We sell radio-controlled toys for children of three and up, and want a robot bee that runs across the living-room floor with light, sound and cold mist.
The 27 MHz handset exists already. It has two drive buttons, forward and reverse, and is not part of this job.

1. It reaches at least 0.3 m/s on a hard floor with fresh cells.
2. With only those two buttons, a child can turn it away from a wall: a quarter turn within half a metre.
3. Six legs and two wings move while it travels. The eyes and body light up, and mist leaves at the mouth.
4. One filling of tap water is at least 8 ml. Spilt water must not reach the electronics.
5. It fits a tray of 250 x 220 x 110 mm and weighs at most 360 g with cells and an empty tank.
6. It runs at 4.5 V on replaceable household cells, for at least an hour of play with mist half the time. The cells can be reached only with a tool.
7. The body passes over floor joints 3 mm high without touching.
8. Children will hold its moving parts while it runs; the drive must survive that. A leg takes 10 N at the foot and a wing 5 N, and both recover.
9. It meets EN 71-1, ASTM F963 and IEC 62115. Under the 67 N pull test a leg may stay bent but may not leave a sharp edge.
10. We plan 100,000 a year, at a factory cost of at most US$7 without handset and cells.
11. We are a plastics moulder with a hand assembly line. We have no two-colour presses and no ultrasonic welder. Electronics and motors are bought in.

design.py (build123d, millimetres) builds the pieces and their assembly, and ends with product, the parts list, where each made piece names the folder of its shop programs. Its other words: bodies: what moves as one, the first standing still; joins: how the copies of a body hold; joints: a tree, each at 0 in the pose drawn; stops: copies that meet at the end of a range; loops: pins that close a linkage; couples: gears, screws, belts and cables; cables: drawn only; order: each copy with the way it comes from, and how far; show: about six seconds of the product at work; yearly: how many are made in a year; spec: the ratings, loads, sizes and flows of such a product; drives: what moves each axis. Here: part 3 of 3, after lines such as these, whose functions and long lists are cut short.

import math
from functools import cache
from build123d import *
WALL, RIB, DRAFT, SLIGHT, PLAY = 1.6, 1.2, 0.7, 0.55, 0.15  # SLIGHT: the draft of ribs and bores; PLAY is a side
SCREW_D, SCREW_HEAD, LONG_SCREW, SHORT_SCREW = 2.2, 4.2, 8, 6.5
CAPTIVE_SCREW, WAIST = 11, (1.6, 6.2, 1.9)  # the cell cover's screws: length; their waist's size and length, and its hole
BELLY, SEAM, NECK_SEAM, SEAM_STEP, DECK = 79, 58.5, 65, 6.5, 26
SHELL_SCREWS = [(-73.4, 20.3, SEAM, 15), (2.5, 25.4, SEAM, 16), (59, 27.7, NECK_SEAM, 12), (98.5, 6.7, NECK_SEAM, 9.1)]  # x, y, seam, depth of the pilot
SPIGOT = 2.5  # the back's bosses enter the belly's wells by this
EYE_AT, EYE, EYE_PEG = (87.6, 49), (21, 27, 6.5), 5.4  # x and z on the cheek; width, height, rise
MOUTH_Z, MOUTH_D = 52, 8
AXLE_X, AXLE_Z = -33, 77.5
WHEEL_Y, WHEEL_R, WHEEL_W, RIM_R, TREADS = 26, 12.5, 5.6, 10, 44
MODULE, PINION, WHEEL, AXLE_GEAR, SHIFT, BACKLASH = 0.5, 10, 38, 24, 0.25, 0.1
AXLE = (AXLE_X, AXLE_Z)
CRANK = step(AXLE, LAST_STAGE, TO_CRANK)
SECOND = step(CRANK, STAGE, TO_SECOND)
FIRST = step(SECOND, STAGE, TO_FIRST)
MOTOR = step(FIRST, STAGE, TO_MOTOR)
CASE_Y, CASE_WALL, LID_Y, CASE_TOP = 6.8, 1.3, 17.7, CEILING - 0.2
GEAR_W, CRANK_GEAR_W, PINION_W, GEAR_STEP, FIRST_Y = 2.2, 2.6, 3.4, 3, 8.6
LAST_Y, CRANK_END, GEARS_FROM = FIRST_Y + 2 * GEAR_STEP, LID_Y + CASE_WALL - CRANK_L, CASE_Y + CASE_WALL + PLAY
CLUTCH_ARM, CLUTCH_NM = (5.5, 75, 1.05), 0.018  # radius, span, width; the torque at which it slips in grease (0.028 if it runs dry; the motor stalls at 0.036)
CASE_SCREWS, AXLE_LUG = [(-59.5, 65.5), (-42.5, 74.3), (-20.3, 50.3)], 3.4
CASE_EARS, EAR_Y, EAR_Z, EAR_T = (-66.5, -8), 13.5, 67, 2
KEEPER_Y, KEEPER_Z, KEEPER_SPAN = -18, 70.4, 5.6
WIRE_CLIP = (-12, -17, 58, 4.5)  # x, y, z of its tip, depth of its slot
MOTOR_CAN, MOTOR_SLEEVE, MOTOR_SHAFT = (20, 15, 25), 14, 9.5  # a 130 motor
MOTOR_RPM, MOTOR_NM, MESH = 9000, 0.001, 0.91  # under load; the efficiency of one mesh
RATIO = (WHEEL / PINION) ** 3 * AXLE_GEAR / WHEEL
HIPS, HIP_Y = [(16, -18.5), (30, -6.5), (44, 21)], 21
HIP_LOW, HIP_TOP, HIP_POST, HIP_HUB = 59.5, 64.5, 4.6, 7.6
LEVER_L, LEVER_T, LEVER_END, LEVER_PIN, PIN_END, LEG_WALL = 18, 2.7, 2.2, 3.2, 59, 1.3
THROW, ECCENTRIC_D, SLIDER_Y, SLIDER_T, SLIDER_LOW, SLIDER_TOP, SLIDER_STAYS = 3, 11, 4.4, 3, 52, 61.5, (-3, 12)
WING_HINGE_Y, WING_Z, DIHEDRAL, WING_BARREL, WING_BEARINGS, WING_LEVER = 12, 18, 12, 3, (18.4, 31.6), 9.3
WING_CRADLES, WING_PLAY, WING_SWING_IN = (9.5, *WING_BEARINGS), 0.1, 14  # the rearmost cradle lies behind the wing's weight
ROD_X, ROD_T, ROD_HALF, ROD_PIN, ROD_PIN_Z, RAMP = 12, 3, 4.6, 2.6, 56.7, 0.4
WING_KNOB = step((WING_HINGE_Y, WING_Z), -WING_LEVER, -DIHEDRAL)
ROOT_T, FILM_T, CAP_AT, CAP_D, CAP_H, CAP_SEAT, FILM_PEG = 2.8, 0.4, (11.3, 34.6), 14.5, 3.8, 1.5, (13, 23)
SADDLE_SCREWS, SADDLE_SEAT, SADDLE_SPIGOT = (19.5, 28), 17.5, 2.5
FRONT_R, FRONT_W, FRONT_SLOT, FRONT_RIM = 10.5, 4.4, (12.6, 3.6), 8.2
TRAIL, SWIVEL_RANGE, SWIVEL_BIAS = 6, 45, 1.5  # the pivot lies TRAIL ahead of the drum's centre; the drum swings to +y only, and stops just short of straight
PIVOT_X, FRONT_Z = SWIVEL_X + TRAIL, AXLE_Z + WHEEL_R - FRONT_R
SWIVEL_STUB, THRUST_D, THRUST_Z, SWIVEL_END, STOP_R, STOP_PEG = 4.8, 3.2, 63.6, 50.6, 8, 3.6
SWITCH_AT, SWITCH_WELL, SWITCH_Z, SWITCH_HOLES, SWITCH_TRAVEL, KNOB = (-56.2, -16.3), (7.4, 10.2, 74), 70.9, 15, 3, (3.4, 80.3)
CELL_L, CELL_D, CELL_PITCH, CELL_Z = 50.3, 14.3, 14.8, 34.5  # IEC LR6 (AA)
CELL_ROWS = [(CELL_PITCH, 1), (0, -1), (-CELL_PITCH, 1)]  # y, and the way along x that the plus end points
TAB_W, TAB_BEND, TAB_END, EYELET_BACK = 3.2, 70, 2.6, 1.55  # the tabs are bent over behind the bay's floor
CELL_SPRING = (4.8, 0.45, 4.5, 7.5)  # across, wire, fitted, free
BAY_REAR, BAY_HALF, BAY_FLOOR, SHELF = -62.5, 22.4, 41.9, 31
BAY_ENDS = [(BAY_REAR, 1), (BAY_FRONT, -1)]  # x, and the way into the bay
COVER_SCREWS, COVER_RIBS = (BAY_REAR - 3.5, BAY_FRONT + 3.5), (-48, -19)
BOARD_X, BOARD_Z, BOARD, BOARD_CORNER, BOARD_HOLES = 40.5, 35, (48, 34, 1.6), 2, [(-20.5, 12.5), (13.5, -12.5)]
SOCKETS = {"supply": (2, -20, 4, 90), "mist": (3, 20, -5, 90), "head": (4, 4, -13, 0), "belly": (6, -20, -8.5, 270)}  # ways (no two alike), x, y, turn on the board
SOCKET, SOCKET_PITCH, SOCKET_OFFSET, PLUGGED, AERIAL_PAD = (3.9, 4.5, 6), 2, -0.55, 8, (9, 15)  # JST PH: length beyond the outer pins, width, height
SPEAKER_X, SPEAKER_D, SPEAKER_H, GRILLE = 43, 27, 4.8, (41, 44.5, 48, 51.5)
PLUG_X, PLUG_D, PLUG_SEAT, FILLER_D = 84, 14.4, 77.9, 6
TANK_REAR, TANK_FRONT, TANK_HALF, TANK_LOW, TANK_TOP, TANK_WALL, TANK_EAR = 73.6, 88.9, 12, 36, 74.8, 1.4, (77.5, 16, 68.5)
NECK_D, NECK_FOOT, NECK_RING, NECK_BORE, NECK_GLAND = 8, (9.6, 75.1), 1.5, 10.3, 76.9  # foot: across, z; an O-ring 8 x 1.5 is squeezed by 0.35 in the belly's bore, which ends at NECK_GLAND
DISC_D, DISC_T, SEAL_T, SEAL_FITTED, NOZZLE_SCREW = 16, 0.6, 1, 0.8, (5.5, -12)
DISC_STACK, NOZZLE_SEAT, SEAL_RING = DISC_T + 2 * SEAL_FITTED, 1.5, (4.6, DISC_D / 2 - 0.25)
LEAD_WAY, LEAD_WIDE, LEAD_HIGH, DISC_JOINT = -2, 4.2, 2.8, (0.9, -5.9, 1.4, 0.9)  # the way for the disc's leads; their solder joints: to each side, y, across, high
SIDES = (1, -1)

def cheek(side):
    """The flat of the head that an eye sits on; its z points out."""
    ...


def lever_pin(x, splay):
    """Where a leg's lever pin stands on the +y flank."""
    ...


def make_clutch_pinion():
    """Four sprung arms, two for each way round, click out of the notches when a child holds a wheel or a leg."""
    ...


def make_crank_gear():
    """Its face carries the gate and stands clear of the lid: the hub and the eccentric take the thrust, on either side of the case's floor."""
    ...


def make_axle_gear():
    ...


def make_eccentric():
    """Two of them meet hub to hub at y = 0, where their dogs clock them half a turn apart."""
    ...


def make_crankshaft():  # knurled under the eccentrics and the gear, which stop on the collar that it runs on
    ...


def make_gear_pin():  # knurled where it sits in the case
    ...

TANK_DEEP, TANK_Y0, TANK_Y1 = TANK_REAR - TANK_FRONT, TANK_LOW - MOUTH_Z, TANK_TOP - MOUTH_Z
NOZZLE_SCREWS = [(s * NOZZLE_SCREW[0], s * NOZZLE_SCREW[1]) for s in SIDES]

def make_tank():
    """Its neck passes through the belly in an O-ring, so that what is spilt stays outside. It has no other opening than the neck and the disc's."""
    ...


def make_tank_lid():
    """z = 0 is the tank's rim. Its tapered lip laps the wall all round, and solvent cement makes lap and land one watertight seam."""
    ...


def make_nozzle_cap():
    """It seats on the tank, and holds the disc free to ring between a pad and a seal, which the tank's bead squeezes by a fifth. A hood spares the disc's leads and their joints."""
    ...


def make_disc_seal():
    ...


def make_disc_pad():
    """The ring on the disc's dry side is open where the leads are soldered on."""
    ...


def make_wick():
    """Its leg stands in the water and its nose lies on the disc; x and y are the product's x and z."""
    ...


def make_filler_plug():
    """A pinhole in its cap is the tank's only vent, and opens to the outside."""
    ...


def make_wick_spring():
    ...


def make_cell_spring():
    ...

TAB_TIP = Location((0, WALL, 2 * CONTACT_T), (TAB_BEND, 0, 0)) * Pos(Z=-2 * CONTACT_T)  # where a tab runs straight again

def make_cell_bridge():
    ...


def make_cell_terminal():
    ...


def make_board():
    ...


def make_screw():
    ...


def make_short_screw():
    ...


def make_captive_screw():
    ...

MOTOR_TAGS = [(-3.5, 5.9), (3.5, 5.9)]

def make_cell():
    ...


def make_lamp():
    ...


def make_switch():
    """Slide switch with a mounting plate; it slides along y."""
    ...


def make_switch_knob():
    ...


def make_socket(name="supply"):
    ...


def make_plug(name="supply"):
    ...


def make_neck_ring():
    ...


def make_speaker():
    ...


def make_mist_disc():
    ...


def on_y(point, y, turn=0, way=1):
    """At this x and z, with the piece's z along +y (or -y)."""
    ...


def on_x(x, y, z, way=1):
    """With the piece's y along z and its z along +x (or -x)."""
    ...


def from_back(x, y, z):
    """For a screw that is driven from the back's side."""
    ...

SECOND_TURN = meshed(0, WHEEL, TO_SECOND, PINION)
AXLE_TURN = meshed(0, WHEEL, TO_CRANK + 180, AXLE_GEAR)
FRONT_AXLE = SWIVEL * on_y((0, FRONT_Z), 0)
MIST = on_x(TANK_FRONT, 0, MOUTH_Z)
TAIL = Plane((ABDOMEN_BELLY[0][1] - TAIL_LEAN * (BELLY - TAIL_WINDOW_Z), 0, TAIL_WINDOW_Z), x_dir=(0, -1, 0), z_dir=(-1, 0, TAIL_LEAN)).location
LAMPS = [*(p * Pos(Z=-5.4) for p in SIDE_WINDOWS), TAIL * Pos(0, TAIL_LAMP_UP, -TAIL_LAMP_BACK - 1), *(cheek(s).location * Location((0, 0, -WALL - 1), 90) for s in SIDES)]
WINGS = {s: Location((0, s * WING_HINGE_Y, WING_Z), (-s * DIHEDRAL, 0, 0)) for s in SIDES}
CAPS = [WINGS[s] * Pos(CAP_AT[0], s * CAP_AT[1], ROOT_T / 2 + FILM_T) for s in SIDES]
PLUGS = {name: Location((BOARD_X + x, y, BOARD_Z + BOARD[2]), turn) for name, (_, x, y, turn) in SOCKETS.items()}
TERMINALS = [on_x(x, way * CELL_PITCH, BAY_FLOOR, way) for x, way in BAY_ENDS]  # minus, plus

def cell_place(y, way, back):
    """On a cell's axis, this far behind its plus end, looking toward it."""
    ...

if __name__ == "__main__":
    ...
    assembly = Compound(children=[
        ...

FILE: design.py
        on_y(SECOND, FIRST_Y + GEAR_STEP, SECOND_TURN) * make_clutch_pinion(),  # Clutch pinion-1
        *[on_y(point, CASE_Y + 0.1) * make_gear_pin() for point in (FIRST, SECOND)],  # Gear pin
        on_y(CRANK, LAST_Y) * make_crank_gear(),  # Crank gear-1
        on_y(AXLE, LAST_Y - 0.3, AXLE_TURN) * make_axle_gear(),  # Axle gear-1
        on_y(CRANK, CRANK_END) * make_crankshaft(),  # Crankshaft-1
        *[on_y(CRANK, 0, -90, s) * make_eccentric() for s in SIDES],  # Eccentric
        MIST * make_tank(),  # Tank-1
        MIST * Pos(Z=TANK_DEEP) * make_tank_lid(),  # Tank lid-1
        Pos(PLUG_X, 0, NECK_FOOT[1] + NECK_RING / 2) * make_neck_ring(),  # Neck ring-1
        MIST * Pos(Z=SEAL_FITTED - SEAL_T) * make_disc_seal(),  # Disc seal-1
        MIST * Pos(Z=SEAL_FITTED + DISC_T) * make_disc_pad(),  # Disc pad-1
        MIST * Pos(Z=SEAL_FITTED) * make_mist_disc(),  # Mist disc-1
        MIST * make_nozzle_cap(),  # Nozzle cap-1
        on_y((0, 0), 0, way=-1) * make_wick(),  # Wick-1
        MIST * Pos(Z=TANK_DEEP) * make_wick_spring(),  # Wick spring-1
        Location() * make_filler_plug(),  # Filler plug-1
        *[cell_place(y, way, CELL_L) * make_cell() for y, way in CELL_ROWS],  # Cell
        *[cell_place(y, way, CELL_L + CELL_SPRING[2]) * make_cell_spring() for y, way in CELL_ROWS],  # Cell spring
        *[on_x(x, -way * CELL_PITCH / 2, BAY_FLOOR, way) * make_cell_bridge() for x, way in BAY_ENDS],  # Cell bridge
        *[place * make_cell_terminal() for place in TERMINALS],  # Cell terminal
        Pos(BOARD_X, 0, BOARD_Z) * make_board(),  # Board-1
        PLUGS["supply"] * make_socket(),  # Socket-1
        PLUGS["supply"] * make_plug(),  # Plug-1
        PLUGS["mist"] * make_socket("mist"),  # Mist socket-1
        PLUGS["mist"] * make_plug("mist"),  # Mist plug-1
        PLUGS["head"] * make_socket("head"),  # Head socket-1
        PLUGS["head"] * make_plug("head"),  # Head plug-1
        PLUGS["belly"] * make_socket("belly"),  # Belly socket-1
        PLUGS["belly"] * make_plug("belly"),  # Belly plug-1
        Pos(SPEAKER_X, 0, DECK + WALL) * make_speaker(),  # Speaker-1
        Pos(*SWITCH_AT, SWITCH_Z) * make_switch(),  # Switch-1
        Pos(SWITCH_AT[0], SWITCH_AT[1] + SWITCH_TRAVEL / 2, SWITCH_Z) * make_switch_knob(),  # Switch knob-1
        *[place * make_lamp() for place in LAMPS],  # Lamp
        *[Pos(x, s * y, seam + SPIGOT + WALL) * make_screw() for x, y, seam, _ in SHELL_SCREWS for s in SIDES],  # Screw
        *[from_back(x, EAR_Y, EAR_Z - EAR_T) * make_screw() for x in CASE_EARS],  # Screw
        *[from_back(x, s * HIP_Y, HIP_LOW - PLAY - WALL) * make_screw() for x, _ in HIPS for s in SIDES],  # Screw
        *[from_back(TANK_EAR[0], s * TANK_EAR[1], TANK_EAR[2] - EAR_T) * make_screw() for s in SIDES],  # Screw
        *[from_back(x, 0, SADDLE_SEAT - WALL) * make_screw() for x in SADDLE_SCREWS],  # Screw
        *[on_y(point, LID_Y + CASE_WALL) * make_screw() for point in CASE_SCREWS],  # Screw
        *[from_back(x, 0, SHELF - WALL) * make_captive_screw() for x in COVER_SCREWS],  # Captive screw
        *[from_back(AXLE_X + s * KEEPER_SPAN, KEEPER_Y, KEEPER_Z - WALL) * make_short_screw() for s in SIDES],  # Short screw
        *[from_back(SWITCH_AT[0], SWITCH_AT[1] + s * SWITCH_HOLES / 2, SWITCH_Z - 0.5) * make_short_screw() for s in SIDES],  # Short screw
        *[MIST * Pos(*point, NOZZLE_SEAT) * make_short_screw() for point in NOZZLE_SCREWS],  # Short screw
        *[Pos(BOARD_X + x, y, BOARD_Z + BOARD[2]) * make_short_screw() for x, y in BOARD_HOLES],  # Short screw
        *[place * Pos(Z=CAP_SEAT) * make_short_screw() for place in CAPS],  # Short screw
    ])


# ---------------------------------------------------------------- product
X, Y, Z, REAR, NEAR, BACK = [1, 0, 0], [0, 1, 0], [0, 0, 1], [-1, 0, 0], [0, -1, 0], [0, 0, -1]
FLANKS, FRONT_WAY = {1: "right", -1: "left"}, list(FRONT_AXLE.z_axis.direction)
PAIRS = {"supply": ("Socket", "Plug"), "mist": ("Mist socket", "Mist plug"), "head": ("Head socket", "Head plug"), "belly": ("Belly socket", "Belly plug")}
LEGS = [(f"{FLANKS[s]} {name} leg", s, *hip) for s in SIDES for name, hip in zip(("hind", "middle", "fore"), HIPS)]
BLACK, ORANGE, WHITE, GEAR_WHITE = "#1c1c1f plastic", "#ff8c1a plastic", "white plastic", "#f2f0e6 plastic"


def made(material, finish, *names, **more):
    return {name: {"folder": name.lower().replace(" ", "_"), "material": material, "finish": finish, **more} for name in names}


def copies(name, *numbers):
    return [f"{name}-{n}" for n in numbers]


def put(names, way=None, travel=30, **more):
    return {"put": [names] if isinstance(names, str) else names, **({"from": way, "travel": travel} if way else {}), **more}


def group(name, *steps):
    return {"group": name, "steps": list(steps)}


def joint(name, kind, on, at, axis, limits=None, **more):
    return {"name": name, "type": kind, "on": on, "moves": name, "at": at, "axis": axis, **({"range": limits} if limits else {}), **more}


def slot(first, second, at, axis, along):
    return {"between": [first, second], "type": "slot", "at": at, "axis": axis, "along": along}


def swing(side, angle, stroke, lever):
    """The range that a stroke to and fro gives a lever that stands at this angle."""
    return sorted(side * (angle - math.degrees(math.asin(math.sin(math.radians(angle)) + k * stroke / lever))) for k in SIDES)


MOTOR_NAME, SWITCH_NAME = "brushed DC motor 130, 3-6 V, 9000 rpm, knurled shaft, with 100 nF suppressor", "slide switch 1P2T 30 V 2 A with red lever"


def wire(d, colour, *way):
    """A lead on the frame. Its way is a row of x, y, z, each followed by a heading where the neighbours don't set it."""
    points = [Vector(*entry[:3]) for entry in way]
    chords = [(b - a).normalized() for a, b in zip(points, points[1:])]
    headings = [Vector(*entry[3]) if entry[3:] else before + after for entry, before, after in zip(way, chords[:1] + chords, chords + chords[-1:])]
    return {"d": d, "finish": f"{colour} plastic", "through": [["frame", [round(v, 2) for v in p], [round(v, 3) for v in h.normalized()]] for p, h in zip(points, headings)]}


def from_plug(name, pin, heading):
    """Up out of a plug's pin, and over toward the heading."""
    top = (PLUGS[name] * Pos((pin - (SOCKETS[name][0] + 1) / 2) * SOCKET_PITCH, 0, PLUGGED)).position
    return (*top, Z), (*(top + (Vector(*heading) + Vector(*Z)) * BEND), heading)


def lamp_lead(number, pole, back, heading):
    return (*(LAMPS[number - 1] * Pos(pole * 1.25, 0, -back)).position, heading)


def eyelet(number):
    return (*(TERMINALS[number - 1] * TAB_TIP * Pos(0, TAB_END - 0.5, -0.45)).position, REAR)


def loom(pin):
    """From the belly's plug, in an S that stands upright over the cell bay, to the belly's clip."""
    (x, y, tip, _), (rear, front, low, r), side, layer = WIRE_CLIP, LOOP, pin % 2 - 0.5, 1 - (pin - 1) // 2
    lane = y - (pin - 3.5) * (POWER + 0.1)
    return [*from_plug("belly", pin, [-0.6, -0.8, 0]), (front, lane, low, REAR), (rear, lane, low, REAR), (rear - r, lane, low + r, Z), (rear, lane, low + 2 * r, X),
            (front, lane, low + 2 * r, X), (front + r, lane, low + 3 * r, Z), (front, lane, low + 4 * r, REAR), (x, y + side * POWER, tip + 2 + layer * POWER, REAR)]


POWER, SIGNAL, BEND, POLES = 0.9, 0.7, 4.8, {1: "red", -1: "black"}  # 26 and 30 AWG
LOOP = (-34, 1, 46.4, 4)  # rear x, front x, lowest z, radius
LUG_Z, TAG_Y, TAG_Z, JOINT_X = SWITCH_Z - 6.4, CASE_Y - MOTOR_CAN[2] - 2.5, MOTOR[1] + MOTOR_TAGS[0][1], TANK_FRONT + SEAL_FITTED + DISC_T + 0.45
CABLES = [
    wire(POWER, "red", *from_plug("supply", 1, [-0.6, 0.8, 0]), (10, 9, 48.8, REAR), (3, 2, 47.5), (-1, -9, 45.6), eyelet(2)),
    wire(POWER, "black", *from_plug("supply", 2, [-0.6, 0.8, 0]), (10, 10.4, 49, REAR), (-12, 9.5, 45.2, REAR), (-52, CELL_PITCH, 45.9, REAR), eyelet(1)),
    *(wire(POWER, "orange", *loom(pin), (-36, SWITCH_AT[1] + 1 + p, 62.5), (SWITCH_AT[0] + 0.7, SWITCH_AT[1] + 1.5 * (1 + p), LUG_Z, REAR)) for pin, p in zip((1, 2), SIDES)),
    wire(POWER, "yellow", *loom(3), (-32, -19, 59.5), (MOTOR[0] + 4.3, TAG_Y + 0.7, TAG_Z, REAR)),
    wire(POWER, "blue", *loom(4), (-32, -21, 59.5), (MOTOR[0] + 1.5, TAG_Y - BEND, TAG_Z, REAR), (MOTOR[0] - 3.5, TAG_Y, TAG_Z, Y)),
    *(lead for n, (p, colour) in enumerate(POLES.items()) for lead in (
        wire(SIGNAL, colour, *loom(5 + n), (-23 - p, -19.5, 58.2), lamp_lead(2, -p, 4, NEAR)),
        wire(SIGNAL, colour, lamp_lead(1, p, 4, NEAR), (-36, 23.2 - p / 2, SEAM + p, REAR), (-59, 23, SEAM + p), (-68, 17, 59 + p), (-72.5, 8, 63 + p), lamp_lead(3, -p, 1.5, Z)),
        wire(SIGNAL, colour, lamp_lead(3, -p, 3.5, BACK), (-69, -8, 66 - p), (-66, -19, 65 - p), (-56, -28, 63.5 - p), (-38, -29.5, 53 + p), lamp_lead(2, -p, 3, Z)),
        wire(SIGNAL, colour, *from_plug("head", 3 + n, [0.8, -0.6, 0]), (72, -14.5, EYE_AT[1] + p), lamp_lead(5, p, 2, X)),
        wire(SIGNAL, colour, lamp_lead(4, p, 0.8, REAR), (72, 16, 54 + p), (67, 0, 55 + p, NEAR), (72, -16, 54 + p), lamp_lead(5, p, 0.8, X)),
        wire(SIGNAL, colour, *from_plug("mist", 2 - p, X), (70, -5 - p, 43, BACK), (70, 1, 32 + p), (73, 15, 31 + p, X), (78, 7, 30.5 + p), (TANK_FRONT - 3, LEAD_WAY - DISC_JOINT[0] * p, 32.5, X),
             (JOINT_X, LEAD_WAY - DISC_JOINT[0] * p, 37.5, Z), (JOINT_X, LEAD_WAY - DISC_JOINT[0] * p, MOUTH_Z + DISC_JOINT[1] - 0.5, Z)),
        wire(SIGNAL, colour, *from_plug("head", 1 + n, NEAR), (42.5 - p, -21.5, 45, BACK), (42.5 - p, -19.1, 36), (42.5 - p, -10, DECK + WALL + 2.7, [0, 4, -1])))),
    wire(SIGNAL, "white", (BOARD_X + AERIAL_PAD[0], AERIAL_PAD[1], BOARD_Z + BOARD[2], Z), (42, 19, 43), (24, 22, 44), (2, 20.5, 45.5), (-14, 27, 45), (-35, 29, 42), (-57, 25.5, 45), (-68, 15, 45),
         (-72, 0, 45, NEAR), (-70, -15, 48), (-59, -27.5, 55.5), (-38, -29, 44), (-14, -27, 44)),
]

product = {
    "name": "Radio-controlled misting robot bee",
    "yearly": 100000,
    "pieces": {
        **made("ABS", BLACK, "Belly shell", "Leg retainer", "Wing cap", "Wheel hub"),
        **made("PP", BLACK, "Leg", "Wing root right", "Wing root left"),
        **made("ABS", ORANGE, "Back shell", "Cell cover", "Saddle"),
        **made("ABS", WHITE, "Tank", "Tank lid", "Nozzle cap"),
        **made("PC", "clear", "Side window", "Tail window", "Eye"),
        **made("PET", "clear", "Wing", flexible=True),
        **made("TPE", "black rubber", "Tyre", "Front tyre", "Feeler"),
        **made("acetal (POM)", BLACK, "Swivel", "Front wheel", "Gearbox case", "Gearbox lid", "Axle keeper"),
        **made("acetal (POM)", GEAR_WHITE, "Motor pinion", "Cluster gear", "Clutch pinion", "Crank gear", "Axle gear", "Eccentric", "Slider", "Wing rod"),
        **made("PA6", GEAR_WHITE, "Clutch wheel"),
        **made("silicone", WHITE, "Filler plug", "Disc seal", "Disc pad"),
        **made("felt", WHITE, "Wick"),
        **made("cold-heading steel C10C", "nickel", "Axle", "Crankshaft", "Gear pin", "Wheel pin", "Swivel pin"),
        **made("steel DC01", "nickel", "Cell bridge", "Cell terminal", set=True),
        **made("spring steel", "nickel", "Cell spring"),
        **made("stainless steel 304", "stainless steel", "Wick spring"),
        **made("FR4", "green", "Board"),
        "Screw": {"bought": f"TAPPING {SCREW_D}x{LONG_SCREW}"},
        "Short screw": {"bought": f"TAPPING {SCREW_D}x{SHORT_SCREW}"},
        "Neck ring": {"bought": f"ORING {NECK_D}x{NECK_RING}"},
        "Captive screw": {"bought": f"captive tapping screw {SCREW_D} x {CAPTIVE_SCREW} with waisted shank", "material": "steel", "finish": "zinc steel", "grams": 0.4,
                          "threads": [{"male": True, "d": SCREW_D, "pitch": -1, "from": [0, 0, -WAIST[1]], "to": [0, 0, -CAPTIVE_SCREW]}]},
        "Cell": {"bought": "CELL AA", "grams": 23},
        "Lamp": {"bought": "LED 3", "finish": "red"},
        "Motor": {"bought": MOTOR_NAME, "material": "steel", "finish": "zinc steel", "grams": 16},
        "Motor shaft": {"bought": MOTOR_NAME, "material": "steel", "finish": "steel", "grams": 0.8},
        "Switch": {"bought": SWITCH_NAME, "material": "steel", "finish": "zinc steel", "grams": 0.7},
        "Switch knob": {"bought": SWITCH_NAME, "material": "PA6", "finish": "#e8281e plastic", "grams": 0.2},
        **{piece: {"bought": sold, "material": "PA6", "finish": WHITE, "grams": 0.07 * ways} for name, (ways, *_) in SOCKETS.items()
           for piece, sold in zip(PAIRS[name], (f"JST B{ways}B-PH-K-S header, {ways} ways, 2 A", f"JST PHR-{ways} plug with crimp contacts, 2 A"))},
        "Speaker": {"bought": "mylar speaker 27 mm 8 ohm 1 W", "material": "steel", "finish": "zinc steel", "grams": 5},
        "Mist disc": {"bought": "piezo mesh atomiser disc 16 mm 110 kHz 1.5 W", "material": "stainless steel 316", "finish": "stainless steel", "grams": 0.7},
    },
    "bodies": {
        "frame": ["Belly shell-1"],
        "wheels": ["Axle-1", "Axle gear-1", *copies("Wheel hub", 1, 2), *copies("Tyre", 1, 2)],
        "crank": ["Crankshaft-1", "Crank gear-1", *copies("Eccentric", 1, 2)],
        "second gear": ["Clutch wheel-1", "Clutch pinion-1"],
        "first gear": ["Cluster gear-1"], "rotor": ["Motor shaft-1", "Motor pinion-1"],
        "right slider": ["Slider-1"], "left slider": ["Slider-2"],
        "wing rod": ["Wing rod-1"],
        **{name: [f"Leg-{n}"] for n, (name, *_) in enumerate(LEGS, 1)},
        **{f"{FLANKS[s]} wing": [f"Wing root {FLANKS[s]}-1", f"Wing-{n}", f"Wing cap-{n}", f"Short screw-{8 + n}"] for n, s in enumerate(SIDES, 1)},
        "swivel": ["Swivel-1", "Wheel pin-1", "Swivel pin-1"], "front wheel": ["Front wheel-1", "Front tyre-1"], "switch": ["Switch knob-1"],
    },
    "joins": [
        # Pressed on knurls
        ["Axle gear-1", "Axle-1", "press"], ["Crank gear-1", "Crankshaft-1", "press"], ["Motor pinion-1", "Motor shaft-1", "press"],
        ["Wheel pin-1", "Swivel-1", "press"], ["Swivel pin-1", "Swivel-1", "press"],
        *([f"{name}-{n}", seat, "press"] for n in (1, 2) for name, seat in [("Wheel hub", "Axle-1"), ("Eccentric", "Crankshaft-1"), ("Gear pin", "Gearbox case-1")]),
        *([f"Tyre-{n}", f"Wheel hub-{n}", "press"] for n in (1, 2)), ["Front tyre-1", "Front wheel-1", "press"], ["Filler plug-1", "Tank-1", "press"],
        # Barbs, glue and solder
        *([feeler, "Back shell-1", "snap"] for feeler in copies("Feeler", 1, 2)), ["Motor-1", "Gearbox case-1", "snap"],
        *([f"Lamp-{n}", lens, "glue"] for n, lens in enumerate([*copies("Side window", 1, 2), "Tail window-1", *copies("Eye", 1, 2)], 1)),
        *([window, "Belly shell-1", "glue"] for window in ("Tail window-1", *copies("Side window", 1, 2))),
        *([eye, "Back shell-1", "glue"] for eye in copies("Eye", 1, 2)), ["Speaker-1", "Back shell-1", "glue"],
        ["Tank lid-1", "Tank-1", "glue"],  # solvent cement
        *([contact, "Back shell-1", "stake"] for contact in (*copies("Cell bridge", 1, 2), *copies("Cell terminal", 1, 2))),
        ["Cell spring-1", "Cell terminal-1", "solder"], ["Cell spring-2", "Cell bridge-2", "solder"], ["Cell spring-3", "Cell bridge-1", "solder"],
        *([f"{socket}-1", "Board-1", "solder"] for socket, _ in PAIRS.values()),
        *([f"{plug}-1", f"{socket}-1", "press"] for socket, plug in PAIRS.values()),  # a friction lock that pulls off by hand
    ],
    "joints": [
        *(joint(name, "hinge", "frame", [x, LAST_Y, z], Y) for name, (x, z) in (("wheels", AXLE), ("crank", CRANK), ("second gear", SECOND), ("first gear", FIRST), ("rotor", MOTOR))),
        *(joint(f"{FLANKS[s]} slider", "slide", "frame", [ROD_X, s * SLIDER_Y, ROD_PIN_Z], X, [-THROW, THROW]) for s in SIDES),
        *(joint(name, "hinge", "frame", [x, s * HIP_Y, HIP_LOW], Z, swing(s, splay, THROW, LEVER_L)) for name, s, x, splay in LEGS),
        joint("wing rod", "slide", "frame", [ROD_X, 0, ROD_PIN_Z], Z, [-THROW * RAMP, THROW * RAMP]),
        *(joint(f"{FLANKS[s]} wing", "hinge", "frame", [sum(WING_BEARINGS) / 2, s * WING_HINGE_Y, WING_Z], X, swing(s, DIHEDRAL, THROW * RAMP, WING_LEVER)) for s in SIDES),
        joint("swivel", "hinge", "frame", [PIVOT_X, 0, THRUST_Z], BACK, [0, SWIVEL_RANGE]),
        joint("front wheel", "hinge", "swivel", list(FRONT_AXLE.position), FRONT_WAY),
        joint("switch", "slide", "frame", [*SWITCH_AT, SWITCH_Z], NEAR, [0, SWITCH_TRAVEL], holds_by=["Switch knob-1", "Switch-1"]),
    ],
    "stops": [*({"joint": "swivel", "at": at, "between": ["Swivel-1", "Belly shell-1"]} for at in (0, SWIVEL_RANGE)),
              *({"joint": "switch", "at": at, "between": ["Switch knob-1", "Switch-1"]} for at in (0, SWITCH_TRAVEL))],
    "couples": [
        {"follows": "crank", "drive": "wheels", "ratio": -AXLE_GEAR / WHEEL, "between": ["Crank gear-1", "Axle gear-1"]},
        {"follows": "second gear", "drive": "crank", "ratio": -WHEEL / PINION, "between": ["Clutch pinion-1", "Crank gear-1"]},
        {"follows": "first gear", "drive": "second gear", "ratio": -WHEEL / PINION, "between": ["Cluster gear-1", "Clutch wheel-1"]},
        {"follows": "rotor", "drive": "first gear", "ratio": -WHEEL / PINION, "between": ["Motor pinion-1", "Cluster gear-1"]},
    ],
    "loops": [
        *(slot(f"{FLANKS[s]} slider", "crank", [CRANK[0], s * SLIDER_Y, CRANK[1] + s * THROW], Y, Z) for s in SIDES),
        *(slot(f"{FLANKS[s]} slider", name, [lever_pin(x, splay)[0], s * lever_pin(x, splay)[1], HIP_LOW], Z, Y) for name, s, x, splay in LEGS),
        slot("right slider", "wing rod", [ROD_X, SLIDER_Y, ROD_PIN_Z], Y, [1, 0, RAMP]),
        *(slot("wing rod", f"{FLANKS[s]} wing", [ROD_X, s * WING_KNOB[0], WING_KNOB[1]], X, Y) for s in SIDES),
    ],
    # The clutch sets the peak: it slips before the motor stalls.
    "drives": [{"joint": "wheels", "by": ["Motor-1", "Motor shaft-1"], "rated": MOTOR_NM * RATIO * MESH ** 4, "peak": CLUTCH_NM * AXLE_GEAR / PINION * MESH ** 2, "speed": 6 * MOTOR_RPM / RATIO}],

    # One rail, 4.5 V and 2 A at most: three AA cells, J1 (2 ways), reverse guard Q8 and Q9, resettable fuse F1, and the slide switch (the only stop) on pins 1 and 2 of J2 (6 ways).
    # The receiver takes 4.2 V, 2 mA from it through R1; its aerial is the white wire, whose far end is free.
    # Motor, 0.35 A running and 1 A stalled: bridge Q3 to Q6, pins 3 and 4 of J2, yellow and blue leads.
    # Three body lamps in parallel on pins 5 and 6 of J2, two eye lamps on pins 3 and 4 of J4 (4 ways), 15 mA a string: controller U1 through R12 and R13.
    # Mist disc, 110 kHz, 70 V peak to peak and 1.3 W for 0.5 A: Q2 and the tapped coil L3, J3 (3 ways); U1 stops it when it runs dry. Speaker, 0.5 W at most and no direct current: bridge amplifier U3, pins 1 and 2 of J4.
    # The lamps are soldered into their strings before they are fitted. The belly's loom and the disc's leads let the shells part by 70 while they are plugged in.
    "cables": CABLES,
    "order": [
        group("axle", put("Axle-1"), put("Axle gear-1", Y, 25)),
        group("clutch", put("Clutch wheel-1"), put("Clutch pinion-1", Y, 6)),
        group("crank", put("Crankshaft-1"), put("Crank gear-1", Y, 12)),
        *(group(f"wheel {n}", put(f"Wheel hub-{n}"), put(f"Tyre-{n}", Y, 10)) for n in (1, 2)),
        group("gearbox", put("Gearbox case-1"), put(["Motor-1", "Motor shaft-1"], NEAR), put("Motor pinion-1", Y, 15), put(copies("Gear pin", 1, 2), Y, 15), put("Cluster gear-1", Y, 15), put("@clutch", Y, 15),
              put("@crank", Y), put("@axle", Y, 50), put("Gearbox lid-1", Y, 15), put(copies("Screw", 21, 22, 23), Y, 12), put("Eccentric-1", NEAR, 35), put("Eccentric-2", NEAR), put("@wheel 1", Y, 10), put("@wheel 2", NEAR, 10)),
        group("front wheel", put("Front wheel-1"), put("Front tyre-1", FRONT_WAY, 10)),
        group("swivel", put("Swivel-1"), put("@front wheel", Z, 20), put("Wheel pin-1", FRONT_WAY, 25)),
        group("nozzle", put("Nozzle cap-1"), put("Disc pad-1", REAR, 6), put("Mist disc-1", REAR, 6), put("Disc seal-1", REAR, 6)),
        group("tank", put("Tank-1"), put("@nozzle", X, 8), put(copies("Short screw", 5, 6), X, 10), put("Wick-1", REAR, 20), put("Wick spring-1", REAR, 12), put("Tank lid-1", REAR, 8), put("Neck ring-1", Z, 6)),
        group("slider", put("Slider-1"), put("Wing rod-1", NEAR, 12)),
        group("belly", put("Belly shell-1"), put("Tail window-1", path=[list(TAIL.z_axis.direction * 4.2), [0, 0, 25]]), put("Lamp-3", path=[list(TAIL.z_axis.direction * -7), [0, 0, -30]]),
              put(["Switch-1", "Switch knob-1"], BACK), put(copies("Short screw", 3, 4), BACK), put("@swivel", Z, 35), put("Swivel pin-1", BACK, 25),
              put("@gearbox", BACK, 45), put(copies("Screw", 9, 10), BACK), put("Axle keeper-1", BACK), put(copies("Short screw", 1, 2), BACK),
              put(copies("Side window", 1, 2), BACK), *(put(f"Lamp-{n}", path=[[0, -s * 7, 0], [0, 0, -20]]) for n, s in enumerate(SIDES, 1)),
              put(copies("Leg", 1, 2, 3, 4, 5, 6), BACK, 45), put("Slider-2", BACK), put("@slider", BACK), put("Leg retainer-1", BACK, 50), put(copies("Screw", *range(11, 17)), BACK),
              put("@tank", BACK, 45), put(copies("Screw", 17, 18), BACK), put("Filler plug-1", Z, 12)),
        *(group(name, put(name), put(f"Cell spring-{n}", way, 8)) for name, n, way in (("Cell terminal-1", 1, X), ("Cell bridge-2", 2, REAR), ("Cell bridge-1", 3, X))),
        *(group(f"wing {n}", put(f"Wing root {FLANKS[s]}-1"), *(put(name, list(WINGS[s].z_axis.direction), 12) for name in (f"Wing-{n}", f"Wing cap-{n}", f"Short screw-{8 + n}"))) for n, s in enumerate(SIDES, 1)),
        group("board", put("Board-1"), put([f"{socket}-1" for socket, _ in PAIRS.values()], Z, 10)),
        put("Back shell-1"), put("Cell terminal-2", BACK, 45), put("@Cell terminal-1", BACK, 45), put("@Cell bridge-1", BACK, 45), put("@Cell bridge-2", BACK, 45),
        *(step for n, s in enumerate(SIDES, 1) for step in (put(f"Eye-{n}", list(cheek(s).z_dir), 10), put(f"Lamp-{3 + n}", path=[list(cheek(s).z_dir * -7), [0, 0, 30]]))),
        put(copies("Feeler", 1, 2), BACK, 15), put("Speaker-1", Z, 45), put("@board", Z, 40), put(copies("Short screw", 7, 8), Z, 40), put([f"{plug}-1" for _, plug in PAIRS.values()], Z, 35),
        put("@belly", Z, 60), put(copies("Screw", *range(1, 9)), Z),
        # The toy now stands on its wheels. Each wing goes knob first into the rod, swings down into its three cradles, and lies there by its weight.
        *(put(f"@wing {n}", turn={"at": [ROD_X, s * WING_KNOB[0], WING_KNOB[1]], "axis": X, "angle": -s * WING_SWING_IN}, path=[[0, s * 3.4, 0], [0, 0, -25]]) for n, s in enumerate(SIDES, 1)),
        put("Saddle-1", BACK), put(copies("Screw", 19, 20), BACK, 20),
        put(copies("Cell", 1, 2, 3), BACK, 45), put("Cell cover-1", BACK, 35), put(copies("Captive screw", 1, 2), BACK),
    ],
    "show": [{"light": True, "move": {"wheels": -1710, "front wheel": -1710 * WHEEL_R / FRONT_R}, "seconds": 3, "steady": True},
             {"move": {"wheels": -1620, "front wheel": -1920, "swivel": SWIVEL_RANGE}, "seconds": 0.5},
             {"move": {"wheels": -570, "front wheel": -150}, "seconds": 2, "steady": True}, {"move": {"wheels": -660, "front wheel": -265, "swivel": 0}, "seconds": 0.5}],
    "spec": {"size": [220, 190, 90], "grams": 300, "volts": 4.5},
}
